**Solar-powered toy car, sold as a kit**

**Who and why**
- A dealer in school construction kits wants a small car that pupils build themselves and run on sunlight alone. It shows how light becomes motion, so the drive must stay in view.
- The dealer renegotiates prices every year and compares us with similar kits.

**Volume and cost**
- 50,000 kits a year.
- Ex-works cost of €2.20, with everything in the bag.

**Must fit the existing building system**
- 5 mm hole pitch, M2 screws and nuts, 2 mm axles.

**Performance**
- Solar supply rated 2.5 V, 0.4 W in full sun. No battery.
- 0.5 to 1.5 m/s in full sun on a smooth, level floor.
- Starts unaided in half of full sun.
- Holding the wheels still does no harm to car or child.
- The panel is aimed by hand, from 25° facing rearward to upright facing forward. It holds against ten times its own weight, yet moves with under 2 N at its edge.

**Size and mass**
- Within 160 × 90 × 100 mm (length, width, height) at any panel angle, for the storage tray.
- At most 80 g.
- At least 4 mm free under everything but the wheels.

**Handling**
- Stands on all four wheels at any panel angle.
- Takes 10 N pressed down on the chassis by a hand.
- With the car held, 2 N on any panel edge must not break the panel off.
- Built with small hand tools. Soldering under a teacher's eye is acceptable.

**Environment and standards**
- Dry days outdoors, storage in a damp cupboard.
- EN 71-1, for children over eight.

## Design

**1. What 0.4 W has to move**

I budget 67 g, a weight of 0.66 N. The panel gives about 0.16 A at 2.5 V. A flat 300-size motor should then turn at about 2,900 rpm unloaded and stall at about 1.0 mN m; both are estimates to be tested. Friction decides whether the car starts, so every bearing and the belt's pull count. The handling cases are 10 N on the chassis and 2 N on a panel edge.

**2. Reduce the speed with a belt**

Wheels of 34 mm straight on the motor shaft would run at 2,900/60 × π × 0.034 = 5.2 m/s, far too fast. A reduction of about 4:1 is needed.

One gear pair at the 27.1 mm between motor shaft and axle would need a large gear of about 44 mm, which is bigger than the wheel. A belt spans that distance with a 24 mm pulley, which clears the floor by 17 − 12 = 5 mm. It also stays in view and can slip.

The belt's pitch diameters are 22.5 and 5.5 mm, so the ratio is 4.1. Unloaded speed is 5.16/4.09 = 1.26 m/s.

**3. Keep the belt just tight enough**

The belt is a 1.3 mm square rubber ring, 96 mm long on a path of 100.9 mm. Its 5.1 % stretch gives 3 N/mm² × 1.69 mm² × 0.051 = 0.26 N a strand. With 143° of wrap and friction of 0.8 it slips at about 1.1 mN m on the small pulley, just above the motor's stall. A tighter belt would only add drag.

**4. Run the axles in punched holes**

Bushes would cut friction, but four more parts work against the €2.20. I run the 2 mm rods in 2.2 mm holes in steel brackets and check the loss:

- Belt pull in the dry rear bracket, friction 0.4: 0.42 mN m at the axle.
- Belt pull in the motor's oiled bushes: 0.13 mN m at the motor.
- Weight on both axles and rolling: about 0.32 mN m at the axle.
- Needed at the motor: 0.13 + (0.42 + 0.32)/(4.1 × 0.95) = 0.32 mN m.

Torque follows current, so half sun gives about 0.5 mN m at standstill. The bushes can stay out.

**5. Put the panel ahead of the car**

The 65 mm panel sweeps a radius of 34 mm about its pivot. Above the motor, whose top is 54 mm from the floor, the pivot would have to stand at 88 mm and the car would reach 122 mm. Above the front axle, an upright panel would hit the front wheels.

So a cranked arm carries the pivot 24 mm ahead of the front axle, 52.1 mm up. The highest sweep is 86 mm and the lowest is 18 mm above the floor. Slope runs from about 33° facing rearward, where the panel meets the arm, to about 117° the other way, where it meets a front wheel.

The motor sits at the rear, 10 mm ahead of the rear axle, to balance this. With 20 g at +22.5 mm and 19 g at −59 mm, the centre of mass lies about 10 mm ahead of mid-wheelbase and 22 mm behind the front axle. Tilting moves it by under 3 mm either way.

**6. Build on one bar**

The spine is a PP bar of 75.8 × 10.8 × 5 mm with two rows of fifteen holes. Nut pockets in both faces let one key do all the tightening. The web left under a nut is 1.8 mm, so screws are drawn only snug: 0.05 N m gives 125 N, or 15 MPa under the nut.

Under 10 N midway between the axles the bar sees 10 × 65/4 = 163 N mm, about 14 MPa at a row of holes.

Both axles use the same bracket, a U of 0.6 mm S355 steel. It stands 2.5 mm off centre, away from the belt. That leaves room for a collar and the pulley's hub inside the belt plane, which the 10 mm motor shaft puts 14 mm from the middle.

**7. Make the tilt independent of the pupil's screwdriver hand**

A plain clamped joint would be loose or locked, depending on who tightened it. Here the screw draws a flat washer down on the end of a moulded journal. That leaves 0.4 mm for a wave washer, which presses the seat's ear on the arm with 30 N. Two faces at 3.75 mm mean radius and friction of 0.2 give 30 × 3.75 × 0.2 × 2 = 45 N mm, or 1.4 N at the panel's edge. The panel's weight asks about 2 N mm.

The panel is bonded to the seat by a 22 × 16 mm foam pad, since its back has no holes.

**8. Press the wheels on by thumb**

A full 1.9 mm bore in stiff PP would be hard to push over a 2 mm rod. The wheels and pulleys have 2.1 mm bores with three short ribs at 1.9 mm. I expect about 35 N for a wheel, to be tested. Wheels stop on the axle's end and the large pulley on a collar, so the belt lines up by itself. The LDPE collars grip all round and can be slid into place.

**How the pieces are made, at 50,000 kits a year**

- Spine, arm, wheels, collars and pulleys: injection moulded, with 1° of draft on the faces that need it. The bars part at half thickness. The wheel parts in the middle of its tread, so its outer rows step down. The pulleys need two slides for the groove.
- Brackets, angle and seat: stamped from 0.6 mm cold-rolled strip with the 355 MPa yield of S355, tumbled and coated. The axle's two holes are pierced in one stroke to stay in line.
- Motor strap: stamped from 0.4 mm DC01.
- Axles: C45 wire, cut and pointed in a header, nickel plated. One rod serves both ends.
- Pads: die-cut foam.
- Bought: motor, panel, belt, leads, ten M2 × 6 screws with nuts, and the pivot's M2 × 8 screw, lock nut and two washers.

**Assembly and service**

1. Lay nuts in the spine and screw both brackets under it. The rear nuts end up beneath the motor, so this comes first.
2. Screw on the angle, then the arm.
3. Put seat, wave washer and flat washer on the journal, and tighten the pivot screw until it stops.
4. Press the small pulley on the motor, lay the motor on the spine and screw the strap over it.
5. Pass the axles through. Press each collar against a 0.5 mm feeler.
6. Press on the large pulley, remove the feeler, fit the belt, then the wheels.
7. Solder the leads to the panel and tape them down. Stick the panel on its seat, and solder the leads to the motor. They hang in a loop that gives slack for tilting.

A new belt goes on after one wheel is pulled off.

**Check against the brief**

- Building system: met; 5 mm pitch, M2, 2 mm axles.
- Supply, 2.5 V and 0.4 W: met by the panel's rating.
- Speed: to be tested; 1.26 m/s unloaded, about 0.8 m/s expected.
- Start in half sun: to be tested; 0.32 of about 0.5 mN m needed.
- Held wheels: met; the panel's 0.16 A is below the motor's 0.35 A stall current. Its 0.4 W warms the can's 19 cm² by at most about 21 K at 10 W/m²K, and the wheels push with under 0.2 N.
- Tilt range: met, −33° to 117°. Holding and pushing force: to be tested; 45 N mm expected.
- Length 140 mm and height 86 mm: met at any tilt. Width: 72 mm over the wheels and about 81 mm over the lead loop at 12° slope; the loop at other tilts is to be tested.
- Mass: 67 g estimated; to be weighed.
- Free height: met, 5 mm under the pulley.
- Four wheels down: met at any tilt; the centre of mass stays at least 22 − 3 = 19 mm behind the front axle.
- 10 N on the chassis: spine 14 MPa of PP's 30 or so, and axle about 160 MPa of C45's 340 with the hand right over it, are safe; the wheel hubs are to be tested.
- 2 N on a panel edge: to be tested. Pressed down, it puts 0.09 MPa on the pad, 0.14 MPa at a corner, and about 210 MPa of bending on the angle. Sideways on top of an upright panel, it bends the angle to about 310 MPa of its 355 MPa, before any twist. The twist, 2 × 46 = 92 N mm, adds about 140 MPa of shear at the holes, 390 MPa in all. The angle would yield, so it needs thicker sheet, such as 0.8 mm.
- Hand tools: a 1.5 mm key, a feeler and a soldering iron; the thumb forces are to be tested.
- Damp storage and EN 71-1: to be tested. The blackened screws and the bare wave washer would rust, and must become zinc-plated or stainless first. Screw tips stand 0.4 to 1.5 mm proud.
- €2.20: not costed; the whole bag must be priced before release. Unbushed axles, one bracket and one rod for both ends, and one-piece wheels serve it.

**Trade-offs I accept**

- About 0.25 N on the panel's front edge tips the car on its nose.
- The rear wheels carry only a third of the weight and may spin at a full-sun start.
- An overtightened screw can pull its nut through the web, at about 0.2 N m. A key that slips sooner, or a thicker web, would prevent it.
- The collars have no stop of their own, so the feeler matters.
- Stretch alone tensions the belt, so ageing rubber loosens the drive.

design.py (build123d, millimetres) builds the pieces and their assembly, and ends with product, the parts list, where each made piece names the folder of its shop programs. Its other words: bodies: what moves as one, the first standing still; joins: how the copies of a body hold; joints: a tree, each at 0 in the pose drawn; holds_by: the pair that keeps a setting, or hand, or load; flexible: thin and springy; stops: copies that meet at the end of a range; couples: gears, screws, belts and cables; rolls: how it runs on the floor; cables: drawn only; order: each copy with the way it comes from, and how far; show: about six seconds of the product at work; along: threaded on before the wire is fixed; in_place: wound, tied or threaded where it sits; yearly: how many are made in a year; spec: the ratings, loads, sizes and flows of such a product; drives: what moves each axis.

FILE: design.py
"""Belt-driven solar toy car. The panel is at the front (-x), the motor at the rear, the belt on the -y side."""

from math import asin, atan2, cos, degrees, hypot, pi, radians, sin, tan

from build123d import *


# The kit's grid and fasteners
PITCH = 5
HOLE_D = 2.2  # ISO 273 close clearance for M2; the axles run in the same holes, without bushes
SCREW_D, SCREW_L, HEAD_D, HEAD_H, KEY_AF, KEY_DEPTH, SCREW_CHAMFER = 2, 6, 3.8, 2, 1.5, 1.1, 0.2  # ISO 4762 M2 x 6
NUT_AF, NUT_H, NUT_FACE_D, NUT_CHAMFER = 4, 1.6, 3.9, 0.25  # ISO 4032 M2
DRAFT = 1
LEAD_IN = 0.3  # at the mouths of pressed bores
EDGE_R, ROOT_R = 0.3, 0.5  # moulded edges and inside corners
WALL_LEAN = 0.3  # run of a shallow recess's wall

# Plastic bars
BAR_T = 5
BAR_EDGE = 2.9  # from a hole's middle to the bar's side or end
BAR_CORNER = 1.2
POCKET_AF, POCKET_DEPTH = 4.1, NUT_H  # keys an ISO 4032 M2 nut, in both faces
SPINE_HOLES, SPINE_ROWS = 15, 2
ARM_LEVEL_HOLES = 5  # behind the hole at the crank
ARM_RAISED_HOLES = 4  # ahead of it
ARM_RISE = 45

# Steel brackets
SHEET_T, BEND_R = 0.6, 0.5
BRACKET_W = 10
BRACKET_LEG = 10.5
BRACKET_HOLE = 3  # from a bend's outside to the first row of holes
BRACKET_CORNER = 1
BRACKET_SPAN = 2 * BRACKET_HOLE + 2 * PITCH

# Panel seat and its pivot. The screw draws a flat washer down on the end of the arm's journal, which sets the room of a wave washer.
# That presses the seat's ear on the arm's eye: the tilt slips at about 45 N mm, 1.4 N at the panel's edge, however tight the screw is.
SEAT_L, SEAT_W = 22, 16  # the flat that the panel's pad covers
EAR_FLANK, EAR_HOLE_D = 45, 5
EYE_D, JOURNAL_D, JOURNAL_CHAMFER = 10, 4.8, 0.2
WAVE_BORE, WAVE_T, WAVES = 5.2, 0.15, 3
WAVE_FREE, WAVE_FITTED, WAVE_NEWTONS = 0.65, 0.4, 30  # its heights, and its push as fitted
WASHER_T = 0.5
PIVOT_SCREW_L = 8  # ISO 4762 M2 x 8
LOCK_D, LOCK_TOP_D, LOCK_H = 3.8, 3.2, 0.6  # insert of the pivot's ISO 10511 M2 nut

# Motor strap
STRAP_T, STRAP_W, STRAP_R = 0.4, 12, 0.4
STRAP_SCREWS = 6 * PITCH
STRAP_L = 35.6
STRAP_CORNER = 0.5
STRAP_SQUEEZE = 0.3  # the arch is lower than the can, so that the screws draw it tight
CROWN_ANGLE, CROWN_R = 22, 1.5  # a kink on each side of the flat that carries the tabs
SLOT_L, SLOT_OUT = 3.2, 0.4  # the slots' middles lie outside the screws
TAB_W, TAB_DROP = 4, 1.5

# Axles and collars
AXLE_D = 2
AXLE_L, AXLE_CHAMFER = 70, 0.2
GRIP_D = 1.9  # pressed on a plain 2 mm shaft: the collars' bore, and the crests of the ribs in wheels and pulleys
HUB_BORE = 2.1  # it guides the shaft, and only its ribs grip
RIBS, RIB_ANGLE, RIB_L, RIB_RAMP = 3, 25, 3.7, 0.6  # a thumb presses a wheel on with 35 N; it carries ten times the axle's torque at standstill
COLLAR_D, COLLAR_L = 5.2, 3
COLLAR_GAP = 0.5

# Wheel, measured along its axis from the open rim
WHEEL_D, WHEEL_W = 34, 10
TREAD_W, TREAD_BLOCKS = 9, 80
TREAD_DEPTH, TREAD_STEP = 0.25, 0.3  # the outer rows lie a step below the middle ones
GAP_FLOOR, GAP_FLANK = 0.3, 35
SHOULDER_D, SHOULDER_RISE = 28.8, 0.4
SIPE_CIRCLE, SIPE_L, SIPE_W, SIPE_DEPTH, SIPE_SLANT = 31.4, 2.4, 0.25, 0.15, 40
FACE_D = 26.4
FACE_T = 2.2
FACE_MOAT = 1.2  # depth of the groove between face and shoulder
RIM_BORE = 31
RING_D, RING_W, RING_DEPTH = 3.9, 0.6, 0.3
HUB_D = 4.6
HUB_FLOOR = 1.2
WINDOWS, WINDOW_R, WINDOW_SPAN = 5, 11, 40
WINDOW_BELLY, WINDOW_NOSE_FROM, WINDOW_NOSE_TO = (8.5, -1.4), (6.2, -1.5), (4.7, 0.8)
WINDOW_WALL, WINDOW_DEPTH = 0.9, 3  # a low wall stiffens each window from inside
WHEEL_TURN = 52

# Belt drive
BELT_T = 1.3
BELT_FREE, BELT_SHORE, BELT_MODULUS = 96, 55, 3  # slack length along its middle, 5 % under its path; hardness; N/mm2
GROOVE_MOUTH = 2
GROOVE_FLOOR = 1.4
LARGE_D, LARGE_ROOT, LARGE_W = 24, 21.2, 4
LARGE_RECESS = 18.6
LARGE_WEB, LARGE_HUB_D = 2, 4.6
SMALL_D, SMALL_ROOT, SMALL_W = 6.5, 4.2, 3.8
SMALL_HUB_D, SMALL_HUB_L = 4, 5.4
SMALL_END_HOLE = 1.5  # narrower than the shaft, whose end stops behind it
BELT_Y = -14

# Motor of the 300 size, measured along its shaft from the can's face
MOTOR_D, MOTOR_L, CAN_T, CAN_EDGE = 24.4, 12.3, 0.7, 0.7
BOSS_D, BOSS_H, BOSS_ROOT_R = 6.2, 1.6, 0.5
LAND_D, LAND_H = 12.5, 0.1
FACE_HOLE_D, FACE_HOLE_SINK, FACE_HOLES, FACE_HOLE_CIRCLE, INDEX_HOLE_R = 1.5, 2.1, 6, 16, 8.5
SHAFT_D, SHAFT_OUT = 2, 10
MOTOR_TURN = -48
BUSH_PLAY, BUSH_SINK, REAR_BUSH_D, REAR_BUSH_L = 0.04, 0.3, 4, 1.2
MAGNET_BORE, MAGNET_TOP, MAGNET_L = 18.8, -0.9, 7.6
POLES, CORE_D, CORE_HUB_D, CORE_TOP, CORE_L = 3, 18.2, 4.6, -2.8, 3.2
POLE_W, SHOE_T, SHOE_GAP = 2.2, 1, 2.4
COIL_FROM, COIL_TO, COIL_BUILD = 2.6, 7.3, 1.6
COMMUTATOR_D, COMMUTATOR_T, COMMUTATOR_SLIT, COMMUTATOR_TOP, COMMUTATOR_L = 3.4, 0.3, 0.3, -7.7, 2.6
VARISTOR_D, VARISTOR_T = 8, 0.5
SPACER_D, END_FLOAT = 3.6, 0.1
COVER_T, COVER_FLOOR, COVER_BOSS_D, COVER_BOSS_OUT, POST_H = 1, 0.6, 6, 0.8, 2.6
STAKE_L, STAKE_W, STAKE_T = 1.2, 2.4, 0.4  # two lugs of the can are turned over the end cover
BRUSH_T, BRUSH_W, BRUSH_TOP, BRUSH_TIP = 0.1, 1.2, -8.8, 2
TERMINAL_Y, TERMINAL_W, TERMINAL_T, TERMINAL_OUT = -8, 1.8, 0.3, 2

# Solar panel, measured from the middle of its back
PANEL_W, BACKING_T, RESIN_T, RESIN_SHOULDER = 65, 1, 1.6, 3
CELLS, CELL_PITCH, CELL_W, CELL_L, CELL_T = 5, 12, 11, 53, 0.2
BAND_W = 4.5
FINGERS, FINGER_PITCH, FINGER_W, FINGER_T = 7, 1.55, 0.15, 0.05
PAD_D, PAD_T, PAD_Y, PLUS_X, MINUS_X = 4, 0.1, -8, -7, 4
TAPE_L, TAPE_W, TAPE_T, TAPE_CORNER, TAPE_AT = 51, 11, 1, 0.5, (-1.5, -11)
PANEL_TILT = 12
TILT_RANGE = (-45, 105)  # from that slope, until the panel meets the arm or a front wheel
LEAD_D = 1.1

# Places in the car
WHEELBASE = 13 * PITCH
REAR_X, FRONT_X = WHEELBASE / 2, -WHEELBASE / 2
AXLE_Z = WHEEL_D / 2
SPINE_X = PITCH / 2
SPINE_UNDER = AXLE_Z + BRACKET_HOLE + PITCH
SPINE_TOP = SPINE_UNDER + BAR_T
NEAR_ROW, FAR_ROW = -PITCH / 2, PITCH / 2
BRACKET_X = REAR_X - PITCH / 2
BRACKET_Y = FAR_ROW  # its third row of holes overhangs the spine, away from the belt
COLLAR_OUT = BRACKET_SPAN / 2 + COLLAR_GAP
WHEEL_Y = AXLE_L / 2 + HUB_FLOOR - WHEEL_W
MOTOR_X, MOTOR_Z = REAR_X - 2 * PITCH, SPINE_TOP + MOTOR_D / 2
ANGLE_X = FRONT_X + 2.5 * PITCH
ANGLE_Y = NEAR_ROW - BRACKET_HOLE  # outside of the angle's upright and of the seat's ear
ARM_Y = ANGLE_Y + SHEET_T + BAR_T / 2
ARM_Z = SPINE_TOP + BRACKET_HOLE + PITCH
CRANK_X = ANGLE_X + PITCH / 2 - ARM_LEVEL_HOLES * PITCH
PIVOT_X = CRANK_X - ARM_RAISED_HOLES * PITCH * cos(radians(ARM_RISE))
PIVOT_Z = ARM_Z + ARM_RAISED_HOLES * PITCH * sin(radians(ARM_RISE))
PIVOT_DROP = BRACKET_HOLE + PITCH  # from the seat's top down to the pivot
JOURNAL_L = SHEET_T + WAVE_FITTED
SEAT_LEG = BEND_R + SHEET_T + SEAT_W
EAR_APEX = PIVOT_DROP + EYE_D / 2 / cos(radians(EAR_FLANK))  # where the ear's flanks would meet
EAR_SHOULDER = EAR_APEX - SEAT_L / 2 * tan(radians(EAR_FLANK))
LARGE_HUB_IN = BRACKET_Y - COLLAR_OUT - COLLAR_L - BELT_Y  # from the axle pulley's groove to the collar that its hub stops on
SMALL_STOP = MOTOR_L / 2 + SHAFT_OUT + BELT_Y  # from the motor pulley's groove to the shaft's end
BELT_CENTRES = hypot(REAR_X - MOTOR_X, MOTOR_Z - AXLE_Z)
BELT_LEAN = degrees(atan2(MOTOR_Z - AXLE_Z, MOTOR_X - REAR_X))
BELT_SPREAD = asin((LARGE_ROOT - SMALL_ROOT) / 2 / BELT_CENTRES)  # of each strand from the line of centres, in radians
BELT_PATH = 2 * BELT_CENTRES * cos(BELT_SPREAD) + (LARGE_ROOT + BELT_T) * (pi / 2 + BELT_SPREAD) + (SMALL_ROOT + BELT_T) * (pi / 2 - BELT_SPREAD)
RATIO = (LARGE_ROOT + BELT_T) / (SMALL_ROOT + BELT_T)

UP = (Align.CENTER, Align.CENTER, Align.MIN)
DOWN = (Align.CENTER, Align.CENTER, Align.MAX)
SLOPE = tan(radians(DRAFT))


def polar(radius, angle):
    return radius * cos(radians(angle)), radius * sin(radians(angle))


def half_section(points):
    """The outline (radius, height) of a round piece, ready to revolve about z. A third number rounds that corner."""
    with BuildSketch(Plane.XZ) as section:
        with BuildLine():
            Polyline([point[:2] for point in points], close=True)
        make_face()
        for radius, height, rounding in (point for point in points if len(point) == 3):
            fillet(section.vertices().sort_by_distance((radius, height, 0))[0], rounding)
    return section.sketch


def make_bar_cutter(both_faces=True):
    """The room of one screw hole with a nut pocket in each face of a bar, or in its lower face only."""
    with BuildPart() as cutter:
        with BuildSketch(Plane.YX.offset(BAR_T / 2 - POCKET_DEPTH)) as pocket:
            RegularPolygon(POCKET_AF / 2, 6, major_radius=False, rotation=90)
            fillet(pocket.vertices(), EDGE_R)
        extrude(amount=POCKET_DEPTH, taper=-DRAFT)
        if both_faces:
            mirror(about=Plane.XY)
        Cylinder(HOLE_D / 2, BAR_T + 2 * JOURNAL_L)
    return cutter.part


def make_spine():
    cutter = make_bar_cutter()
    with BuildPart() as spine:
        with BuildSketch():
            RectangleRounded((SPINE_HOLES - 1) * PITCH + 2 * BAR_EDGE, (SPINE_ROWS - 1) * PITCH + 2 * BAR_EDGE, BAR_CORNER)
        extrude(amount=BAR_T / 2, taper=DRAFT)
        fillet(spine.edges().group_by(Axis.Z)[-1], EDGE_R)
        mirror(about=Plane.XY)
        with GridLocations(PITCH, PITCH, SPINE_HOLES, SPINE_ROWS):
            add(cutter, mode=Mode.SUBTRACT)
    return spine.part


def make_panel_arm():
    """A bar with one row of holes, cranked at the origin. Its last hole runs through the eye and the journal of the panel's pivot."""
    cutter, pivot_cutter = make_bar_cutter(), make_bar_cutter(both_faces=False)
    raised = 180 - ARM_RISE
    pivot = polar(ARM_RAISED_HOLES * PITCH, raised)
    with BuildPart() as arm:
        with BuildSketch() as outline:
            mitre = polar(BAR_EDGE / cos(radians(ARM_RISE / 2)), raised / 2)
            tail = ARM_LEVEL_HOLES * PITCH + BAR_EDGE
            tip = Vector(polar(ARM_RAISED_HOLES * PITCH + BAR_EDGE, raised))
            side = Vector(polar(BAR_EDGE, raised - 90))
            with BuildLine():
                Polyline((tail, -BAR_EDGE), (tail, BAR_EDGE), mitre, tip + side, tip - side, -Vector(mitre), close=True)
            make_face()
            fillet(outline.vertices(), BAR_CORNER)
        extrude(amount=BAR_T / 2, taper=DRAFT)
        fillet(arm.edges().group_by(Axis.Z)[-1], EDGE_R)
        mirror(about=Plane.XY)
        with Locations(pivot):
            Cone(EYE_D / 2 + BAR_T / 2 * SLOPE, EYE_D / 2, BAR_T / 2, align=UP)
            Cylinder(JOURNAL_D / 2, BAR_T / 2 + JOURNAL_L, align=UP)
        chamfer(arm.edges().group_by(Axis.Z)[-1], JOURNAL_CHAMFER)
        with Locations(Location(pivot, raised)):
            add(pivot_cutter, mode=Mode.SUBTRACT)
        with Locations([(k * PITCH, 0) for k in range(ARM_LEVEL_HOLES + 1)]):
            add(cutter, mode=Mode.SUBTRACT)
        with Locations([Location(polar(k * PITCH, raised), raised) for k in range(1, ARM_RAISED_HOLES)]):
            add(cutter, mode=Mode.SUBTRACT)
    return arm.part


def make_axle_bracket():
    """A U with its base's outside on z = 0 and its cheeks toward +z."""
    with BuildPart() as bracket:
        with BuildSketch(Plane.YZ) as section:
            Rectangle(BRACKET_SPAN, BRACKET_LEG, align=(Align.CENTER, Align.MIN))
            fillet(section.vertices().group_by(Axis.Y)[0], BEND_R + SHEET_T)
            with Locations((0, SHEET_T)):
                RectangleRounded(BRACKET_SPAN - 2 * SHEET_T, 2 * BRACKET_LEG, BEND_R, align=(Align.CENTER, Align.MIN), mode=Mode.SUBTRACT)
        extrude(amount=BRACKET_W / 2, both=True)
        fillet(bracket.edges().filter_by(Axis.Y).group_by(Axis.Z)[-1], BRACKET_CORNER)
        with BuildSketch():
            with GridLocations(PITCH, PITCH, 2, 3):
                Circle(HOLE_D / 2)
        extrude(amount=SHEET_T, mode=Mode.SUBTRACT)
        with BuildSketch(Plane.XZ):
            with Locations((0, BRACKET_HOLE + PITCH / 2)), GridLocations(PITCH, PITCH, 2, 2):
                Circle(HOLE_D / 2)
        extrude(amount=BRACKET_SPAN / 2, both=True, mode=Mode.SUBTRACT)
    return bracket.part


def make_angle():
    """An L with its outside corner on the x axis and its legs toward +y and +z."""
    with BuildPart() as angle:
        with BuildSketch(Plane.YZ) as section:
            Rectangle(BRACKET_LEG, BRACKET_LEG, align=Align.MIN)
            fillet(section.vertices().sort_by_distance((0, 0, 0))[0], BEND_R + SHEET_T)
            with Locations((SHEET_T, SHEET_T)):
                RectangleRounded(2 * BRACKET_LEG, 2 * BRACKET_LEG, BEND_R, align=Align.MIN, mode=Mode.SUBTRACT)
        extrude(amount=BRACKET_W / 2, both=True)
        fillet(angle.edges().filter_by(Axis.Y).group_by(Axis.Z)[-1], BRACKET_CORNER)
        fillet(angle.edges().filter_by(Axis.Z).group_by(Axis.Y)[-1], BRACKET_CORNER)
        for leg in (Plane.XY, Plane.XZ):
            with BuildSketch(leg):
                with Locations((0, BRACKET_HOLE + PITCH / 2)), GridLocations(PITCH, PITCH, 2, 2):
                    Circle(HOLE_D / 2)
            extrude(amount=SHEET_T, both=True, mode=Mode.SUBTRACT)
    return angle.part


def make_panel_seat():
    """An L that lies like the angle: a flat for the pad toward +y, with the die's pilot hole, and the pivot's ear toward +z"""
    side = SEAT_L / 2
    with BuildPart() as seat:
        with BuildSketch(Plane.YZ) as section:
            Rectangle(SEAT_LEG, EAR_APEX, align=Align.MIN)
            fillet(section.vertices().sort_by_distance((0, 0, 0))[0], BEND_R + SHEET_T)
            with Locations((SHEET_T, SHEET_T)):
                RectangleRounded(2 * SEAT_LEG, 2 * EAR_APEX, BEND_R, align=Align.MIN, mode=Mode.SUBTRACT)
        extrude(amount=SEAT_L, both=True)
        with BuildSketch(Plane.XZ) as ear:
            Polygon((side, 0), (side, EAR_SHOULDER), (0, EAR_APEX), (-side, EAR_SHOULDER), (-side, 0), align=None)
            fillet(ear.vertices().group_by(Axis.Y)[1], BRACKET_CORNER)
            fillet(ear.vertices().group_by(Axis.Y)[-1], EYE_D / 2)
            with Locations((0, PIVOT_DROP)):
                Circle(EAR_HOLE_D / 2, mode=Mode.SUBTRACT)
        extrude(amount=-SEAT_LEG, mode=Mode.INTERSECT)
        fillet(seat.edges().filter_by(Axis.Z).group_by(Axis.Y)[-1], BRACKET_CORNER)
        with Locations((0, SEAT_LEG - SEAT_W / 2, SHEET_T)):
            Hole(HOLE_D / 2, SHEET_T)
    return seat.part


ARCH_R = MOTOR_D / 2  # seat of a 300 motor
ARCH_Z = ARCH_R - STRAP_SQUEEZE
CROWN_FLAT = (ARCH_R - CROWN_R) * tan(radians(CROWN_ANGLE / 2))
STRAP_LEG = ARCH_Z - STRAP_T - STRAP_R
STRAP_FOOT = STRAP_L / 2 - ARCH_R - STRAP_T - STRAP_R


def make_motor_strap():
    """An arch along y with its feet on z = 0, and a tab before and behind the can."""
    crown = ARCH_Z + ARCH_R
    with BuildPart() as strap:
        with BuildSketch(Plane.XZ):
            with BuildLine():
                flat = Line((0, crown), (CROWN_FLAT, crown))
                kink = JernArc(flat @ 1, flat % 1, CROWN_R, -CROWN_ANGLE)
                slope = Line(kink @ 1, kink @ 1 + kink % 1 * CROWN_FLAT)
                arch = JernArc(slope @ 1, slope % 1, ARCH_R, CROWN_ANGLE - 90)
                leg = Line(arch @ 1, arch @ 1 - Vector(0, STRAP_LEG))
                heel = JernArc(leg @ 1, leg % 1, STRAP_R + STRAP_T, 90)
                Line(heel @ 1, heel @ 1 + Vector(STRAP_FOOT, 0))
                offset(amount=STRAP_T, side=Side.LEFT)
            make_face()
        extrude(amount=STRAP_W / 2, both=True)
        fillet(strap.edges().filter_by(Axis.Z).group_by(Axis.X)[-1], STRAP_CORNER)
        with BuildSketch():
            with Locations((STRAP_SCREWS / 2 + SLOT_OUT, 0)), GridLocations(0, PITCH, 1, 2):
                SlotOverall(SLOT_L, HOLE_D)
        extrude(amount=STRAP_T, mode=Mode.SUBTRACT)
        mirror(about=Plane.YZ)
        with BuildSketch(Plane.YZ) as tabs:
            with Locations((0, crown - TAB_DROP)):
                Rectangle(STRAP_W + 2 * (STRAP_R + STRAP_T), TAB_DROP + STRAP_T, align=(Align.CENTER, Align.MIN))
            fillet(tabs.vertices().group_by(Axis.Y)[-1], STRAP_R + STRAP_T)
            with Locations((0, crown)):
                RectangleRounded(STRAP_W + 2 * STRAP_R, 2 * TAB_W, STRAP_R, align=(Align.CENTER, Align.MAX), mode=Mode.SUBTRACT)
        extrude(amount=TAB_W / 2, both=True)
        fillet(strap.edges(Select.LAST).filter_by(Axis.Y).group_by(Axis.Z)[0], STRAP_CORNER)
    return strap.part


def make_axle():
    """A plain rod, the same at front and rear."""
    with BuildPart() as axle:
        Cylinder(AXLE_D / 2, AXLE_L)
        chamfer(axle.edges().filter_by(GeomType.CIRCLE), AXLE_CHAMFER)
    return axle.part


def make_collar():
    bore, outside = GRIP_D / 2, COLLAR_D / 2
    with BuildPart() as collar:
        revolve(half_section([(bore + LEAD_IN, 0), (outside, 0), (outside - COLLAR_L * SLOPE, COLLAR_L), (bore, COLLAR_L), (bore, LEAD_IN)]), Axis.Z)
        fillet(collar.edges().group_by(Axis.Z)[-1].sort_by(SortBy.LENGTH)[-1], EDGE_R)
    return collar.part


def make_grip_ribs(end):
    """Ribs in a hub's bore, for a shaft that comes from below. They ramp up out of its wall and run on to its upper end, so that the core pin draws freely."""
    crest, root, start = GRIP_D / 2, HUB_BORE - GRIP_D / 2, end - RIB_L
    with BuildPart() as rib:
        revolve(half_section([(root, start), (root, end), (crest, end), (crest, start + RIB_RAMP)]), Axis.Z, RIB_ANGLE)
    with BuildPart() as ribs:
        with PolarLocations(0, RIBS, RIB_ANGLE):
            add(rib.part)
    return ribs.part


def long_bore(mouth, end):
    """The wall of a long hub's bore from its upper end down to its mouth: the stretch for the ribs, the drafted guide and the lead-in."""
    bore, start = HUB_BORE / 2, end - RIB_L
    wide = bore + (start - mouth) * SLOPE
    return [(bore, end), (bore, start), (wide, mouth + LEAD_IN), (wide + LEAD_IN, mouth)]


def make_tread_gap(crest, start, way):
    """The room between two tread blocks, from height start over one row; it leans inward toward its open end, as the row's crest does."""
    reach = 2 * TREAD_DEPTH
    spread = GAP_FLOOR / 2 + reach * tan(radians(GAP_FLANK))
    with BuildPart() as gap:
        with BuildSketch(Plane.XY.offset(start)):
            with Locations((crest - TREAD_DEPTH, 0)):
                Polygon((0, -GAP_FLOOR / 2), (reach, -spread), (reach, spread), (0, GAP_FLOOR / 2), align=None)
        extrude(amount=TREAD_W / 4 + SHOULDER_RISE, dir=(-SLOPE, 0, way))
    return gap.part


def make_wheel():
    """A cup with its open rim on z = 0. The tread's rows step down from the parting line in its middle."""
    row, middle, floor = TREAD_W / 4, TREAD_W / 2, WHEEL_W - FACE_T
    crest, taper, moat = WHEEL_D / 2, row * SLOPE, WHEEL_W - FACE_MOAT
    lower = crest - taper - TREAD_STEP
    shoulder = TREAD_W + SHOULDER_RISE
    hub, ring, depth = HUB_D / 2, RING_D / 2, WHEEL_W - HUB_FLOOR
    ribs = make_grip_ribs(depth)
    section = half_section([
        (0, depth), *long_bore(0, depth),
        (hub, 0), (hub + floor * SLOPE, floor, ROOT_R), (RIM_BORE / 2 - floor * SLOPE, floor, ROOT_R), (RIM_BORE / 2, 0),
        (lower - taper, 0), (lower, row), (crest - taper, row), (crest, middle),
        (crest - taper, middle + row), (lower, middle + row), (lower - taper, TREAD_W),
        (SHOULDER_D / 2, shoulder), (SHOULDER_D / 2 - WALL_LEAN, moat), (FACE_D / 2 + WALL_LEAN / 3, moat), (FACE_D / 2, WHEEL_W),
        (ring + RING_W / 2, WHEEL_W), (ring + RING_W / 4, WHEEL_W - RING_DEPTH), (ring - RING_W / 4, WHEEL_W - RING_DEPTH), (ring - RING_W / 2, WHEEL_W),
        (0, WHEEL_W)])
    odd_rows = [make_tread_gap(lower, row, -1), make_tread_gap(crest, middle, 1)]
    even_rows = [make_tread_gap(crest, middle, -1), make_tread_gap(lower, middle + row, 1)]
    with BuildSketch() as window:
        with BuildLine():
            heel, toe = polar(WINDOW_R, 0), polar(WINDOW_R, WINDOW_SPAN)
            RadiusArc(toe, heel, WINDOW_R)
            belly = ThreePointArc(heel, WINDOW_BELLY, WINDOW_NOSE_FROM)
            nose = TangentArc(WINDOW_NOSE_FROM, WINDOW_NOSE_TO, tangent=belly % 1)
            TangentArc(WINDOW_NOSE_TO, toe, tangent=nose % 1)
        make_face()
        fillet(window.vertices().sort_by(Axis.X)[-2:], EDGE_R)
    window_wall = offset(window.sketch, WINDOW_WALL)
    with BuildPart() as wheel:
        revolve(section, Axis.Z)
        add(ribs)
        with BuildSketch(Plane.XY.offset(floor)), PolarLocations(0, WINDOWS):
            add(window_wall)
        extrude(amount=FACE_T - WINDOW_DEPTH)
        with BuildSketch(Plane.XY.offset(WHEEL_W)), PolarLocations(0, WINDOWS):
            add(window.sketch)
        extrude(amount=-WINDOW_DEPTH, mode=Mode.SUBTRACT)
        with BuildSketch(Plane.XY.offset(TREAD_W - SIPE_DEPTH)), PolarLocations(SIPE_CIRCLE / 2, TREAD_BLOCKS):
            Rectangle(SIPE_L, SIPE_W, rotation=-SIPE_SLANT)
        extrude(amount=FACE_MOAT, mode=Mode.SUBTRACT)
        for gaps, stagger in ((odd_rows, 0), (even_rows, 180 / TREAD_BLOCKS)):
            with PolarLocations(0, TREAD_BLOCKS, stagger):
                add(gaps, mode=Mode.SUBTRACT)
    return wheel.part


def groove(outside, root):
    """The rim of a pulley from below to above its groove, whose middle is z = 0."""
    return [(outside / 2, -GROOVE_MOUTH / 2), (root / 2, -GROOVE_FLOOR / 2), (root / 2, GROOVE_FLOOR / 2), (outside / 2, GROOVE_MOUTH / 2)]


def make_axle_pulley():
    """The long side of its hub stops on the near collar, which puts its groove in line with the motor pulley's."""
    hub, recess, side, web = LARGE_HUB_D / 2, LARGE_RECESS / 2, LARGE_W / 2, LARGE_WEB / 2
    rim = LARGE_D / 2 - (side - GROOVE_MOUTH / 2) * SLOPE
    ribs = make_grip_ribs(side)
    with BuildPart() as pulley:
        revolve(half_section([
            *long_bore(-LARGE_HUB_IN, side), (hub, -LARGE_HUB_IN), (hub + WALL_LEAN, -web, ROOT_R), (recess - WALL_LEAN, -web, ROOT_R), (recess, -side, EDGE_R), (rim, -side, EDGE_R),
            *groove(LARGE_D, LARGE_ROOT),
            (rim, side, EDGE_R), (recess, side, EDGE_R), (recess - WALL_LEAN, web, ROOT_R), (hub + WALL_LEAN, web, ROOT_R), (hub, side)]), Axis.Z)
        add(ribs)
    return pulley.part


def make_motor_pulley():
    """Its bore narrows in a cone, on which the chamfer of the shaft's end stops."""
    bore, hub, side, hole = HUB_BORE / 2, SMALL_HUB_D / 2, SMALL_W / 2, SMALL_END_HOLE / 2
    end, rim = SMALL_HUB_L - side, SMALL_D / 2 - (side - GROOVE_MOUTH / 2) * SLOPE
    apex = SMALL_STOP + SHAFT_D / 2 - AXLE_CHAMFER
    ribs = make_grip_ribs(SMALL_STOP)
    with BuildPart() as pulley:
        revolve(half_section([
            (bore + LEAD_IN, -side), (rim, -side, EDGE_R), *groove(SMALL_D, SMALL_ROOT),
            (rim, side, EDGE_R), (hub + WALL_LEAN / 3, side, EDGE_R), (hub, end, EDGE_R),
            (hole, end), (hole, apex - hole), (bore, apex - bore), (bore, LEAD_IN - side)]), Axis.Z)
        add(ribs)
    return pulley.part


def make_lead_tape():
    """Self-adhesive foam over the solder pads. It humps over the two leads, but is drawn flat"""
    with BuildPart() as tape:
        with BuildSketch():
            RectangleRounded(TAPE_L, TAPE_W, TAPE_CORNER)
        extrude(amount=TAPE_T)
    return tape.part


def make_panel_pad():
    """Double-sided foam tape between the seat and the panel"""
    with BuildPart() as pad:
        with BuildSketch():
            RectangleRounded(SEAT_L, SEAT_W, BRACKET_CORNER)
        extrude(amount=TAPE_T)
    return pad.part


# Bought parts


def make_belt():
    """Stretched round the axle pulley at the origin and the motor pulley on +x."""
    lean = degrees(BELT_SPREAD)
    with BuildPart() as belt:
        with BuildSketch():
            for out, mode in ((BELT_T, Mode.ADD), (0, Mode.SUBTRACT)):
                large, small = LARGE_ROOT / 2 + out, SMALL_ROOT / 2 + out
                a, d = (polar(large, way * (90 - lean)) for way in (1, -1))
                b, c = (Vector(BELT_CENTRES, 0) + Vector(polar(small, way * (90 - lean))) for way in (1, -1))
                with BuildLine():
                    Line(a, b)
                    ThreePointArc(b, (BELT_CENTRES + small, 0), c)
                    Line(c, d)
                    ThreePointArc(d, (-large, 0), a)
                make_face(mode=mode)
        extrude(amount=BELT_T / 2, both=True)
    return belt.part


def make_screw(length=SCREW_L):
    with BuildPart() as screw:
        Cylinder(HEAD_D / 2, HEAD_H, align=UP)
        Cylinder(SCREW_D / 2, length, align=DOWN)
        chamfer(screw.edges().group_by(Axis.Z)[-1] + screw.edges().group_by(Axis.Z)[0], SCREW_CHAMFER)
        with BuildSketch(Plane.XY.offset(HEAD_H)):
            RegularPolygon(KEY_AF / 2, 6, major_radius=False)
        extrude(amount=-KEY_DEPTH, mode=Mode.SUBTRACT)
    return screw.part


def make_nut():
    bore, face = SCREW_D / 2, NUT_FACE_D / 2
    corner = face + NUT_CHAMFER / tan(radians(30))
    with BuildPart() as nut:
        with BuildSketch():
            RegularPolygon(NUT_AF / 2, 6, major_radius=False)
        extrude(amount=NUT_H)
        revolve(half_section([(bore, 0), (face, 0), (corner, NUT_CHAMFER), (corner, NUT_H - NUT_CHAMFER), (face, NUT_H), (bore, NUT_H)]), Axis.Z, mode=Mode.INTERSECT)
    return nut.part


def make_lock_nut():
    plain = make_nut()
    with BuildPart() as nut:
        add(plain)
        revolve(half_section([(SCREW_D / 2, NUT_H), (LOCK_D / 2, NUT_H), (LOCK_TOP_D / 2, NUT_H + LOCK_H), (SCREW_D / 2, NUT_H + LOCK_H)]), Axis.Z)
    return nut.part


def make_wave_washer():
    """At its free height about z = 0: its crests stand as far into the ear and the flat washer as these press them back."""
    wave = (WAVE_FREE - WAVE_T) / 2
    rims = [Edge.make_spline([(*polar(d / 2, a), wave * cos(radians(WAVES * a)) - WAVE_T / 2) for a in range(0, 360, 10)], periodic=True) for d in (WAVE_BORE, EYE_D)]
    with BuildPart() as washer:
        extrude(Face.make_surface_from_curves(*rims), amount=WAVE_T, dir=(0, 0, 1))
    return washer.part


def make_ring(outside, bore, top, length):
    with BuildPart() as ring:
        with BuildSketch(Plane.XY.offset(top)):
            Circle(outside / 2)
            Circle(bore / 2, mode=Mode.SUBTRACT)
        extrude(amount=-length)
    return ring.part


def make_pivot_washer():
    return make_ring(EYE_D, HOLE_D, WASHER_T, WASHER_T)


CAN_BORE, BUSH_D = MOTOR_D - 2 * CAN_T, BOSS_D - 2 * CAN_T
REAR_BUSH_TOP = COVER_FLOOR + REAR_BUSH_L - MOTOR_L
TERMINAL_X = COMMUTATOR_D / 2 + BRUSH_T + TERMINAL_T / 2


def stakes():
    with BuildSketch(Plane.XY.offset(-MOTOR_L)) as lugs:
        with PolarLocations(CAN_BORE / 2 - STAKE_L, 2):
            Rectangle(STAKE_L + CAN_T / 2, STAKE_W, align=(Align.MIN, Align.CENTER))
    return lugs.sketch


def make_motor_can():
    with BuildPart() as can:
        Cylinder(MOTOR_D / 2, MOTOR_L, align=DOWN)
        fillet(can.edges().group_by(Axis.Z)[-1], CAN_EDGE)
        Cone(LAND_D / 2 + 2 * LAND_H, LAND_D / 2, LAND_H, align=UP)
        Cylinder(BOSS_D / 2, BOSS_H, align=UP)
        fillet(can.edges().sort_by_distance((0, 0, LAND_H)).filter_by(GeomType.CIRCLE)[0], BOSS_ROOT_R)
        fillet(can.edges().group_by(Axis.Z)[-1], CAN_T / 2)
        with Locations((0, 0, -CAN_T)):
            Cylinder(CAN_BORE / 2, MOTOR_L, align=DOWN, mode=Mode.SUBTRACT)
        Cylinder(BUSH_D / 2, 2 * BOSS_H, mode=Mode.SUBTRACT)
        with Locations(*PolarLocations(FACE_HOLE_CIRCLE / 2, FACE_HOLES, 180 / FACE_HOLES), (-INDEX_HOLE_R, 0)):  # unused here, and drawn without threads
            CounterSinkHole(FACE_HOLE_D / 2, FACE_HOLE_SINK / 2, CAN_T, 90)
        extrude(stakes(), amount=STAKE_T)
    return can.part


def make_motor_magnet():
    return make_ring(CAN_BORE, MAGNET_BORE, MAGNET_TOP, MAGNET_L)


def make_motor_front_bush():
    return make_ring(BUSH_D, SHAFT_D + BUSH_PLAY, BOSS_H - BUSH_SINK, BOSS_H - BUSH_SINK + CAN_T)


def make_motor_rear_bush():
    return make_ring(REAR_BUSH_D, SHAFT_D + BUSH_PLAY, REAR_BUSH_TOP, REAR_BUSH_L)


def make_motor_brushes():
    """Two leaves that lie on the commutator, each on a terminal that passes through the end cover."""
    with BuildPart() as brushes:
        with Locations((COMMUTATOR_D / 2, BRUSH_TIP, BRUSH_TOP)):
            Box(BRUSH_T, BRUSH_TIP - TERMINAL_Y + TERMINAL_W / 2, BRUSH_W, align=(Align.MIN, Align.MAX, Align.MAX))
        with Locations((TERMINAL_X, TERMINAL_Y, BRUSH_TOP)):
            Box(TERMINAL_T, TERMINAL_W, MOTOR_L + BRUSH_TOP + TERMINAL_OUT, align=DOWN)
        mirror(about=Plane.YZ)
    return brushes.part


def make_motor_end_cover():
    brushes = make_motor_brushes()
    with BuildPart() as cover:
        with Locations((0, 0, -MOTOR_L)):
            Cylinder(CAN_BORE / 2, COVER_T, align=UP)
            Cylinder(COVER_BOSS_D / 2, COVER_FLOOR + REAR_BUSH_L, align=UP)
            Cylinder(COVER_BOSS_D / 2, COVER_BOSS_OUT, align=DOWN)
        extrude(stakes(), amount=STAKE_T, mode=Mode.SUBTRACT)
        with Locations((0, TERMINAL_Y, COVER_T - MOTOR_L)):
            Box(4 * TERMINAL_X, 2 * TERMINAL_W, POST_H, align=UP)
        with Locations((0, 0, REAR_BUSH_TOP)):
            Cylinder(REAR_BUSH_D / 2, REAR_BUSH_L, align=DOWN, mode=Mode.SUBTRACT)
        add(brushes, mode=Mode.SUBTRACT)
    return cover.part


def make_motor_shaft():
    with BuildPart() as shaft:
        with Locations((0, 0, SHAFT_OUT)):
            Cylinder(SHAFT_D / 2, SHAFT_OUT + MOTOR_L - COVER_FLOOR - END_FLOAT, align=DOWN)
        chamfer(shaft.edges().filter_by(GeomType.CIRCLE), AXLE_CHAMFER)
    return shaft.part


def make_motor_core():
    with BuildPart() as core:
        with BuildSketch(Plane.XY.offset(CORE_TOP)):
            Circle(CORE_D / 2)
            Circle(CORE_D / 2 - SHOE_T, mode=Mode.SUBTRACT)
            with PolarLocations(CORE_D / 2, POLES, 180 / POLES):
                Rectangle(4 * SHOE_T, SHOE_GAP, mode=Mode.SUBTRACT)
            with PolarLocations(0, POLES):
                Rectangle((CORE_D - SHOE_T) / 2, POLE_W, align=(Align.MIN, Align.CENTER))
            Circle(CORE_HUB_D / 2)
            Circle(SHAFT_D / 2, mode=Mode.SUBTRACT)
        extrude(amount=-CORE_L)
    return core.part


def make_motor_coils():
    with BuildPart() as coils:
        for k in range(POLES):
            with BuildSketch(Plane((*polar(COIL_FROM, k * 360 / POLES), CORE_TOP - CORE_L / 2), x_dir=(0, 0, 1), z_dir=polar(1, k * 360 / POLES))):
                RectangleRounded(CORE_L + 2 * COIL_BUILD, POLE_W + 2 * COIL_BUILD, COIL_BUILD)
                Rectangle(CORE_L, POLE_W, mode=Mode.SUBTRACT)
            extrude(amount=COIL_TO - COIL_FROM)
    return coils.part


def make_motor_commutator():
    with BuildPart() as commutator:
        with BuildSketch(Plane.XY.offset(COMMUTATOR_TOP)):
            Circle(COMMUTATOR_D / 2)
            Circle(COMMUTATOR_D / 2 - COMMUTATOR_T, mode=Mode.SUBTRACT)
            with PolarLocations(COMMUTATOR_D / 2, POLES, 90):
                Rectangle(4 * COMMUTATOR_T, COMMUTATOR_SLIT, mode=Mode.SUBTRACT)
        extrude(amount=-COMMUTATOR_L)
    return commutator.part


def make_motor_commutator_hub():
    top = CORE_TOP - CORE_L
    return make_ring(COMMUTATOR_D - 2 * COMMUTATOR_T, SHAFT_D, top, top - REAR_BUSH_TOP - END_FLOAT)


def make_motor_varistor():
    return make_ring(VARISTOR_D, COMMUTATOR_D, COMMUTATOR_TOP, VARISTOR_T)


def make_motor_thrust_spacer():
    top = -CAN_T - END_FLOAT
    return make_ring(SPACER_D, SHAFT_D, top, top - CORE_TOP)


PANEL_T = BACKING_T + RESIN_T


def make_panel_conductors():
    """The cells' silver fingers and the two solder pads. The buried links that put the cells in series are left out"""
    with BuildPart() as conductors:
        with BuildSketch(Plane.XY.offset(PANEL_T)):
            with GridLocations(CELL_PITCH, (CELL_L + BAND_W) / 2, CELLS, 2), GridLocations(FINGER_PITCH, 0, FINGERS, 1):
                Rectangle(FINGER_W, (CELL_L - BAND_W) / 2 - 2 * FINGER_W)
        extrude(amount=-FINGER_T)
        with Locations((PLUS_X, PAD_Y), (MINUS_X, PAD_Y)):
            Cylinder(PAD_D / 2, PAD_T, align=UP)
    return conductors.part


def cell_fields():
    """The cells' faces on each side of the black band that hides the busbar."""
    with BuildSketch(Plane.XY.offset(PANEL_T)) as fields:
        with GridLocations(CELL_PITCH, (CELL_L + BAND_W) / 2, CELLS, 2):
            Rectangle(CELL_W, (CELL_L - BAND_W) / 2)
    return fields.sketch


def make_panel_cells():
    conductors = make_panel_conductors()
    with BuildPart() as cells:
        extrude(cell_fields(), amount=-CELL_T)
        add(conductors, mode=Mode.SUBTRACT)
    return cells.part


def make_panel_resin():
    """Poured epoxy, which rounds down to the backing's edge. It is clear over a black ground and covers the cells, but is drawn black and flush with them"""
    half = PANEL_W / 2
    with BuildPart() as resin:
        for plane, mode in ((Plane.XZ, Mode.ADD), (Plane.YZ, Mode.INTERSECT)):
            with BuildSketch(plane):
                with BuildLine():
                    top = Line((RESIN_SHOULDER - half, PANEL_T), (half - RESIN_SHOULDER, PANEL_T))
                    TangentArc(top @ 1, (half, BACKING_T), tangent=(1, 0))
                    TangentArc(top @ 0, (-half, BACKING_T), tangent=(-1, 0))
                    Line((-half, BACKING_T), (half, BACKING_T))
                make_face()
            extrude(amount=PANEL_W, both=True, mode=mode)
        extrude(cell_fields(), amount=-CELL_T, mode=Mode.SUBTRACT)
    return resin.part


def make_panel_backing():
    with BuildPart() as backing:
        Box(PANEL_W, PANEL_W, BACKING_T, align=UP)
        with Locations((PLUS_X, PAD_Y), (MINUS_X, PAD_Y)):
            Cylinder(PAD_D / 2, PAD_T, align=UP, mode=Mode.SUBTRACT)
    return backing.part

# Where the pieces stand. NEAR turns a piece's z toward -y, FAR toward +y.
NEAR, FAR, OVER = Rot(90, 0, 0), Rot(-90, 0, 0), Rot(180, 0, 0)
MOTOR = Pos(MOTOR_X, -MOTOR_L / 2, MOTOR_Z) * NEAR * Rot(0, 0, MOTOR_TURN)
PIVOT = Pos(PIVOT_X, 0, PIVOT_Z) * Rot(0, -PANEL_TILT, 0)
PANEL_SEAT = PIVOT * Pos(0, ANGLE_Y, PIVOT_DROP) * Rot(0, 180, 0)
PANEL = PIVOT * Pos(0, ARM_Y, PIVOT_DROP + TAPE_T)

# Each screw's seat, with z out of the work, and the sheet under its head
BRACKET_SCREWS = [(Pos(x, y, SPINE_UNDER - SHEET_T) * OVER, SHEET_T) for x in (REAR_X - PITCH, FRONT_X + PITCH) for y in (NEAR_ROW, FAR_ROW)]
ANGLE_SCREWS = [(Pos(ANGLE_X + way * PITCH / 2, FAR_ROW, SPINE_TOP + SHEET_T), SHEET_T) for way in (1, -1)]
ARM_SCREWS = [(Pos(ANGLE_X + way * PITCH / 2, ANGLE_Y, ARM_Z) * NEAR, SHEET_T) for way in (1, -1)]
FOOT_SCREWS = [(Pos(MOTOR_X + way * STRAP_SCREWS / 2, way * PITCH / 2, SPINE_TOP + STRAP_T), STRAP_T) for way in (1, -1)]
SCREWS = BRACKET_SCREWS + ANGLE_SCREWS + ARM_SCREWS + FOOT_SCREWS
EAR_FACE = Pos(PIVOT_X, ANGLE_Y, PIVOT_Z) * NEAR * Rot(0, 0, -ARM_RISE)

if __name__ == "__main__":
    bracket, axle, collar, wheel, screw, nut = make_axle_bracket(), make_axle(), make_collar(), make_wheel(), make_screw(), make_nut()
    assembly = Compound(children=[
        Pos(SPINE_X, 0, SPINE_UNDER + BAR_T / 2) * make_spine(),  # Spine-1
        *[Pos(x, BRACKET_Y, SPINE_UNDER) * OVER * bracket for x in (BRACKET_X, -BRACKET_X)],  # Axle bracket
        Pos(ANGLE_X, ANGLE_Y, SPINE_TOP) * make_angle(),  # Angle-1
        PANEL_SEAT * make_panel_seat(),  # Panel seat-1
        Pos(CRANK_X, ARM_Y, ARM_Z) * NEAR * make_panel_arm(),  # Panel arm-1
        Pos(MOTOR_X, 0, SPINE_TOP) * make_motor_strap(),  # Motor strap-1
        *[seat * screw for seat, sheet in SCREWS],  # Screw
        *[seat * Pos(0, 0, POCKET_DEPTH - NUT_H - BAR_T - sheet) * nut for seat, sheet in SCREWS],  # Nut
        EAR_FACE * Pos(0, 0, WAVE_FITTED / 2) * make_wave_washer(),  # Wave washer-1
        EAR_FACE * Pos(0, 0, WAVE_FITTED) * make_pivot_washer(),  # Pivot washer-1
        EAR_FACE * Pos(0, 0, WAVE_FITTED + WASHER_T) * make_screw(PIVOT_SCREW_L),  # Pivot screw-1
        EAR_FACE * Pos(0, 0, POCKET_DEPTH - BAR_T - SHEET_T) * OVER * make_lock_nut(),  # Lock nut-1
        Pos(REAR_X, 0, AXLE_Z) * NEAR * axle,  # Drive axle-1
        Pos(FRONT_X, 0, AXLE_Z) * NEAR * axle,  # Front axle-1
        *[Pos(x, BRACKET_Y, AXLE_Z) * side * Pos(0, 0, COLLAR_OUT) * collar for x in (REAR_X, FRONT_X) for side in (NEAR, FAR)],  # Collar
        *[Pos(x, 0, AXLE_Z) * side * Pos(0, 0, WHEEL_Y) * Rot(0, 0, WHEEL_TURN) * wheel for x in (REAR_X, FRONT_X) for side in (NEAR, FAR)],  # Wheel
        Pos(REAR_X, BELT_Y, AXLE_Z) * NEAR * make_axle_pulley(),  # Axle pulley-1
        Pos(MOTOR_X, BELT_Y, MOTOR_Z) * NEAR * make_motor_pulley(),  # Motor pulley-1
        Pos(REAR_X, BELT_Y, AXLE_Z) * NEAR * Rot(0, 0, BELT_LEAN) * make_belt(),  # Belt-1
        MOTOR * make_motor_can(),  # Motor can-1
        MOTOR * make_motor_magnet(),  # Motor magnet-1
        MOTOR * make_motor_front_bush(),  # Motor front bush-1
        MOTOR * make_motor_rear_bush(),  # Motor rear bush-1
        MOTOR * make_motor_end_cover(),  # Motor end cover-1
        MOTOR * make_motor_brushes(),  # Motor brushes-1
        MOTOR * make_motor_shaft(),  # Motor shaft-1
        MOTOR * make_motor_core(),  # Motor core-1
        MOTOR * make_motor_coils(),  # Motor coils-1
        MOTOR * make_motor_commutator(),  # Motor commutator-1
        MOTOR * make_motor_commutator_hub(),  # Motor commutator hub-1
        MOTOR * make_motor_varistor(),  # Motor varistor-1
        MOTOR * make_motor_thrust_spacer(),  # Motor thrust spacer-1
        PANEL_SEAT * Pos(0, SEAT_LEG - SEAT_W / 2, -TAPE_T) * make_panel_pad(),  # Panel pad-1
        PANEL * make_panel_backing(),  # Panel backing-1
        PANEL * make_panel_resin(),  # Panel resin-1
        PANEL * make_panel_cells(),  # Panel cells-1
        PANEL * make_panel_conductors(),  # Panel conductors-1
        PANEL * Pos(*TAPE_AT, -TAPE_T) * make_lead_tape(),  # Lead tape-1
    ])


def copies(piece, *numbers):
    return [f"{piece}-{n}" for n in numbers]


def lead(colour, pad_x, loop, terminal_x):
    """A lead from its pad on the panel, under the tape that relieves it, through a free loop, to its terminal on the motor."""
    pad, tape_edge = ((PANEL * Pos(pad_x, y, LEAD_D / 2 - TAPE_T + PAD_T / 2)).position for y in (PAD_Y, TAPE_AT[1] - TAPE_W / 2))
    terminal = (MOTOR * Pos(terminal_x, TERMINAL_Y - TERMINAL_W / 2, -MOTOR_L - 0.7 * TERMINAL_OUT)).position
    points = [pad, tape_edge, *map(Vector, loop), terminal]
    ways = [tape_edge - pad, tape_edge - pad, *(b - a for a, b in zip(points[1:], points[3:])), terminal - points[-2]]
    return {"d": LEAD_D, "finish": f"{colour} plastic", "through": [["panel" if k < 4 else "frame", list(p), list(w.normalized())] for k, (p, w) in enumerate(zip(points, ways))]}


def drag(friction, near, far):
    """N m that a 2 mm shaft loses to the belt's pull, in two bearings at these places along y."""
    pull = 2 * BELT_MODULUS * BELT_T**2 * (BELT_PATH / BELT_FREE - 1) * cos(BELT_SPREAD)
    return friction * pull * (near + far - 2 * BELT_Y) / (far - near) * AXLE_D / 2 / 1000


RED_LOOP = [(-64, -23, 58), (-60, -31, 53.5), (-54, -38, 47), (-47, -43, 43.5), (-40, -44, 42), (-33, -41, 43), (-27, -35, 44), (-22, -26, 45), (-16, -15, 43), (-8.5, -3, 37.5), (-3.5, 6.5, 34), (2, 10, 31.5), (8, 9, 30.3), (13.5, 8, 31.7)]
WHITE_LOOP = [(-55, -23, 60), (-56.5, -31, 55.5), (-53.5, -35, 47), (-50, -40, 41.5), (-46, -44, 39.5), (-39, -44, 38), (-33, -40, 37), (-28, -33, 38), (-23, -23, 39), (-17, -13, 40), (-10, -2, 40), (-2, 6, 38), (5, 8, 34.5), (10.5, 8, 35)]

MOTOR_UNIT = "flat brushed DC motor RF-300 with a 10 mm shaft, 3 V, 3500 rpm"
PANEL_UNIT = "small solar panel 2.5 V 0.4 W, 65 x 65 x 2.6, epoxy"
STATOR = [f"Motor {part}-1" for part in ("can", "magnet", "front bush", "rear bush", "end cover", "brushes")]
ROTOR = [f"Motor {part}-1" for part in ("shaft", "core", "coils", "commutator", "commutator hub", "varistor", "thrust spacer")]
SOLAR = [f"Panel {part}-1" for part in ("backing", "resin", "cells", "conductors")]
ORANGE = "#ff8c14 plastic"
BRACKET_STEEL = "structural steel S355"
MOTOR_RATED, MOTOR_STALLED, MOTOR_RPM, BELT_EFFICIENCY = 0.0005, 0.001, 2900, 0.95  # N m and rpm on the panel's 2.5 V and 0.16 A
BUSH_DRAG = drag(0.12, -MOTOR_L / 2, MOTOR_L / 2)  # oiled bronze
CHEEK_DRAG = drag(0.4, BRACKET_Y - (BRACKET_SPAN - SHEET_T) / 2, BRACKET_Y + (BRACKET_SPAN - SHEET_T) / 2)  # dry steel
AXLE_RATED, AXLE_STALLED = ((torque - BUSH_DRAG) * RATIO * BELT_EFFICIENCY - CHEEK_DRAG for torque in (MOTOR_RATED, MOTOR_STALLED))

product = {
    "name": "Belt-driven solar toy car",
    "yearly": 50000,
    "pieces": {
        "Spine": {"folder": "spine", "material": "PP", "finish": ORANGE},
        "Panel arm": {"folder": "panel_arm", "material": "PP", "finish": ORANGE},
        "Axle bracket": {"folder": "axle_bracket", "material": BRACKET_STEEL, "finish": "zinc steel"},
        "Angle": {"folder": "angle", "material": BRACKET_STEEL, "finish": "zinc steel"},
        "Panel seat": {"folder": "panel_seat", "material": BRACKET_STEEL, "finish": "zinc steel"},
        "Motor strap": {"folder": "motor_strap", "material": "steel DC01", "finish": "nickel", "flexible": True},
        "Drive axle": {"folder": "axle", "material": "steel C45", "finish": "nickel"},
        "Front axle": {"folder": "axle", "material": "steel C45", "finish": "nickel"},
        "Collar": {"folder": "collar", "material": "LDPE", "finish": "#fa7a2c plastic"},
        "Wheel": {"folder": "wheel", "material": "PP", "finish": "black plastic"},
        "Axle pulley": {"folder": "axle_pulley", "material": "PP", "finish": "#e4dfdc plastic"},
        "Motor pulley": {"folder": "motor_pulley", "material": "HDPE", "finish": "white plastic"},
        "Lead tape": {"folder": "lead_tape", "material": "foam", "finish": "white foam"},
        "Panel pad": {"folder": "panel_pad", "material": "foam", "finish": "white foam"},
        "Screw": {"bought": "ISO4762 M2x6", "finish": "blackened steel"},
        "Nut": {"bought": "ISO4032 M2", "finish": "zinc steel"},
        "Pivot screw": {"bought": "ISO4762 M2x8", "finish": "blackened steel"},
        "Lock nut": {"bought": "ISO10511 M2", "finish": "zinc steel"},
        "Wave washer": {"bought": f"wave spring washer {EAR_HOLE_D} x {EYE_D} x {WAVE_T}, for {EAR_HOLE_D} mm shaft, {WAVE_NEWTONS} N", "material": "spring steel", "finish": "bright steel", "grams": 0.07, "flexible": True},
        "Pivot washer": {"bought": f"large or penny washer M2, {EYE_D} x {WASHER_T}, zinc steel", "material": "mild steel", "finish": "zinc steel", "grams": 0.29},
        "Belt": {"bought": f"square rubber drive belt {BELT_T} mm, endless, {BELT_FREE} long, {BELT_SHORE} Shore A", "material": "rubber", "finish": "black rubber", "grams": 0.19, "flexible": True},
        "Motor can": {"bought": MOTOR_UNIT, "material": "steel", "finish": "zinc steel", "grams": 7.2},
        "Motor magnet": {"bought": MOTOR_UNIT, "material": "ferrite", "finish": "dark grey", "grams": 5.1},
        "Motor front bush": {"bought": MOTOR_UNIT, "material": "sintered bronze", "finish": "dark brown", "grams": 0.2},
        "Motor rear bush": {"bought": MOTOR_UNIT, "material": "sintered bronze", "finish": "bronze", "grams": 0.1},
        "Motor end cover": {"bought": MOTOR_UNIT, "material": "PA6", "finish": "#cfc59a plastic", "grams": 0.7},
        "Motor brushes": {"bought": MOTOR_UNIT, "material": "phosphor bronze", "finish": "brass", "grams": 0.07},
        "Motor shaft": {"bought": MOTOR_UNIT, "material": "steel", "finish": "steel", "grams": 0.5},
        "Motor core": {"bought": MOTOR_UNIT, "material": "steel", "finish": "steel", "grams": 2.5},
        "Motor coils": {"bought": MOTOR_UNIT, "material": "copper", "finish": "copper", "grams": 2.9},
        "Motor commutator": {"bought": MOTOR_UNIT, "material": "copper", "finish": "copper", "grams": 0.06},
        "Motor commutator hub": {"bought": MOTOR_UNIT, "material": "PA6", "finish": "white plastic", "grams": 0.02},
        "Motor varistor": {"bought": MOTOR_UNIT, "material": "ceramic", "finish": "dark grey", "grams": 0.1},
        "Motor thrust spacer": {"bought": MOTOR_UNIT, "material": "PA6", "finish": "white plastic", "grams": 0.02},
        "Panel backing": {"bought": PANEL_UNIT, "material": "fibreglass and epoxy", "finish": "#10241c plastic", "grams": 7.8},
        "Panel resin": {"bought": PANEL_UNIT, "material": "epoxy", "finish": "black plastic", "grams": 6.8},
        "Panel cells": {"bought": PANEL_UNIT, "material": "silicon", "finish": "#1f1a48 plastic", "grams": 1.3},
        "Panel conductors": {"bought": PANEL_UNIT, "material": "tinned copper", "finish": "tinned", "grams": 0.13},
    },
    "bodies": {
        "frame": ["Spine-1"],
        "rotor": [*ROTOR, "Motor pulley-1"],
        "rear wheels": ["Drive axle-1", "Axle pulley-1", *copies("Collar", 1, 2), *copies("Wheel", 1, 2)],
        "front wheels": ["Front axle-1", *copies("Collar", 3, 4), *copies("Wheel", 3, 4)],
        "panel": ["Panel seat-1", "Panel pad-1", *SOLAR, "Lead tape-1"],
    },
    "joins": [  # the motor has none: the strap's two screws squeeze it against the spine
        *[[copy, "Drive axle-1", "press"] for copy in copies("Collar", 1, 2) + copies("Wheel", 1, 2)],
        *[[copy, "Front axle-1", "press"] for copy in copies("Collar", 3, 4) + copies("Wheel", 3, 4)],
        ["Axle pulley-1", "Drive axle-1", "press"],
        ["Motor pulley-1", "Motor shaft-1", "press"],
        ["Panel pad-1", "Panel seat-1", "glue"],
        ["Panel backing-1", "Panel pad-1", "glue"],
        ["Lead tape-1", "Panel backing-1", "glue"],
        ["Panel cells-1", "Panel resin-1", "glue"],  # potted in it by the panel's maker
    ],
    "joints": [
        {"name": "motor", "type": "hinge", "on": "frame", "moves": "rotor", "at": [MOTOR_X, 0, MOTOR_Z], "axis": [0, -1, 0]},
        {"name": "rear axle", "type": "hinge", "on": "frame", "moves": "rear wheels", "at": [REAR_X, 0, AXLE_Z], "axis": [0, -1, 0]},
        {"name": "front axle", "type": "hinge", "on": "frame", "moves": "front wheels", "at": [FRONT_X, 0, AXLE_Z], "axis": [0, -1, 0]},
        {"name": "panel tilt", "type": "hinge", "on": "frame", "moves": "panel", "at": [PIVOT_X, ARM_Y, PIVOT_Z], "axis": [0, -1, 0], "range": list(TILT_RANGE), "holds_by": ["Panel seat-1", "Panel arm-1"]},
    ],
    "stops": [
        {"joint": "panel tilt", "at": TILT_RANGE[0], "between": ["Panel backing-1", "Panel arm-1"]},
        {"joint": "panel tilt", "at": TILT_RANGE[1], "between": ["Panel backing-1", "Wheel-3"]},
    ],
    "couples": [{"follows": "motor", "drive": "rear axle", "between": ["Motor pulley-1", "Axle pulley-1"], "belt": "Belt-1"}],
    "drives": [{"joint": "rear axle", "by": ["Motor can-1", "Motor shaft-1"], "brake": False,
                "rated": AXLE_RATED, "peak": AXLE_STALLED, "speed": MOTOR_RPM * 360 / 60 / RATIO}],
    "rolls": {"along": [-1, 0, 0], "wheels": [["rear axle", *copies("Wheel", 1, 2)], ["front axle", *copies("Wheel", 3, 4)]], "driven_by": "rear axle"},
    # One rail: the panel gives 2.5 V and 0.16 A in full sun, less than the motor's 0.35 A at standstill.
    # Red lead: plus pad to one motor terminal. White lead: the other terminal back to the minus pad. Both are 28 AWG and soldered.
    # The car has no driver, switch, brake, encoder or sensor: shade stops it.
    "cables": [lead("red", PLUS_X, RED_LOOP, TERMINAL_X), lead("white", MINUS_X, WHITE_LOOP, -TERMINAL_X)],
    # Every screw is drawn snug, to 0.05 N m: its 125 N put 15 MPa under the nut, and a quarter of its shear strength into the bar's web.
    "order": [
        {"put": ["Spine-1"]},
        {"put": copies("Nut", 1, 2, 3, 4), "from": [0, 0, 1], "travel": 10},
        {"put": copies("Axle bracket", 1, 2), "from": [0, 0, -1], "travel": 15},
        {"put": copies("Screw", 1, 2, 3, 4), "from": [0, 0, -1], "travel": 20},
        {"put": copies("Nut", 5, 6), "from": [0, 0, -1], "travel": 15},
        {"put": ["Angle-1"], "from": [0, 0, 1], "travel": 15},
        {"put": copies("Screw", 5, 6), "from": [0, 0, 1], "travel": 20},
        {"group": "arm", "steps": [{"put": ["Panel arm-1"]}, {"put": [*copies("Nut", 7, 8), "Lock nut-1"], "from": [0, 1, 0], "travel": 10}]},
        {"put": ["@arm"], "from": [0, 0, 1], "travel": 15},
        {"put": copies("Screw", 7, 8), "from": [0, -1, 0], "travel": 15},
        {"put": ["Panel seat-1"], "from": [0, -1, 0], "travel": 20},
        {"put": ["Wave washer-1"], "from": [0, -1, 0], "travel": 15},
        {"put": ["Pivot washer-1"], "from": [0, -1, 0], "travel": 15},
        {"put": ["Pivot screw-1"], "from": [0, -1, 0], "travel": 15},
        {"group": "motor", "steps": [{"put": STATOR + ROTOR}, {"put": ["Motor pulley-1"], "from": [0, -1, 0], "travel": 10}]},
        {"put": ["@motor"], "from": [0, 0, 1], "travel": 20},
        {"put": ["Motor strap-1"], "from": [0, 0, 1], "travel": 30},
        {"put": copies("Nut", 9, 10), "from": [0, 0, -1], "travel": 15},
        {"put": copies("Screw", 9, 10), "from": [0, 0, 1], "travel": 35},
        {"put": ["Drive axle-1", "Front axle-1"], "from": [0, -1, 0], "travel": 50},
        {"put": copies("Collar", 1, 3), "from": [0, -1, 0], "travel": 35},  # each collar stops on a 0.5 mm feeler at its cheek, which stays there until the pulley is on
        {"put": copies("Collar", 2, 4), "from": [0, 1, 0], "travel": 30},
        {"put": ["Axle pulley-1"], "from": [0, -1, 0], "travel": 30},
        {"put": ["Belt-1"], "in_place": "wound"},  # an endless ring, stretched over both pulleys
        {"put": copies("Wheel", 1, 3), "from": [0, -1, 0], "travel": 15},
        {"put": copies("Wheel", 2, 4), "from": [0, 1, 0], "travel": 15},
        {"put": ["Panel pad-1"], "from": [0, 0, 1], "travel": 10},
        {"group": "solar panel", "steps": [{"put": SOLAR}, {"put": ["Lead tape-1"], "from": [0, 0, -1], "travel": 10}]},  # the leads are soldered on before the tape
        {"put": ["@solar panel"], "from": [0, 0, 1], "travel": 25},
    ],
    "show": [
        {"move": {"panel tilt": -20}, "seconds": 0.8},
        {"move": {"panel tilt": 20}, "seconds": 1.2},
        {"move": {"rear axle": 900}, "seconds": 4, "steady": True},
    ],
    "spec": {
        "grams": 67,
        "volts": 2.5,
        "watts": 0.4,
    },
}
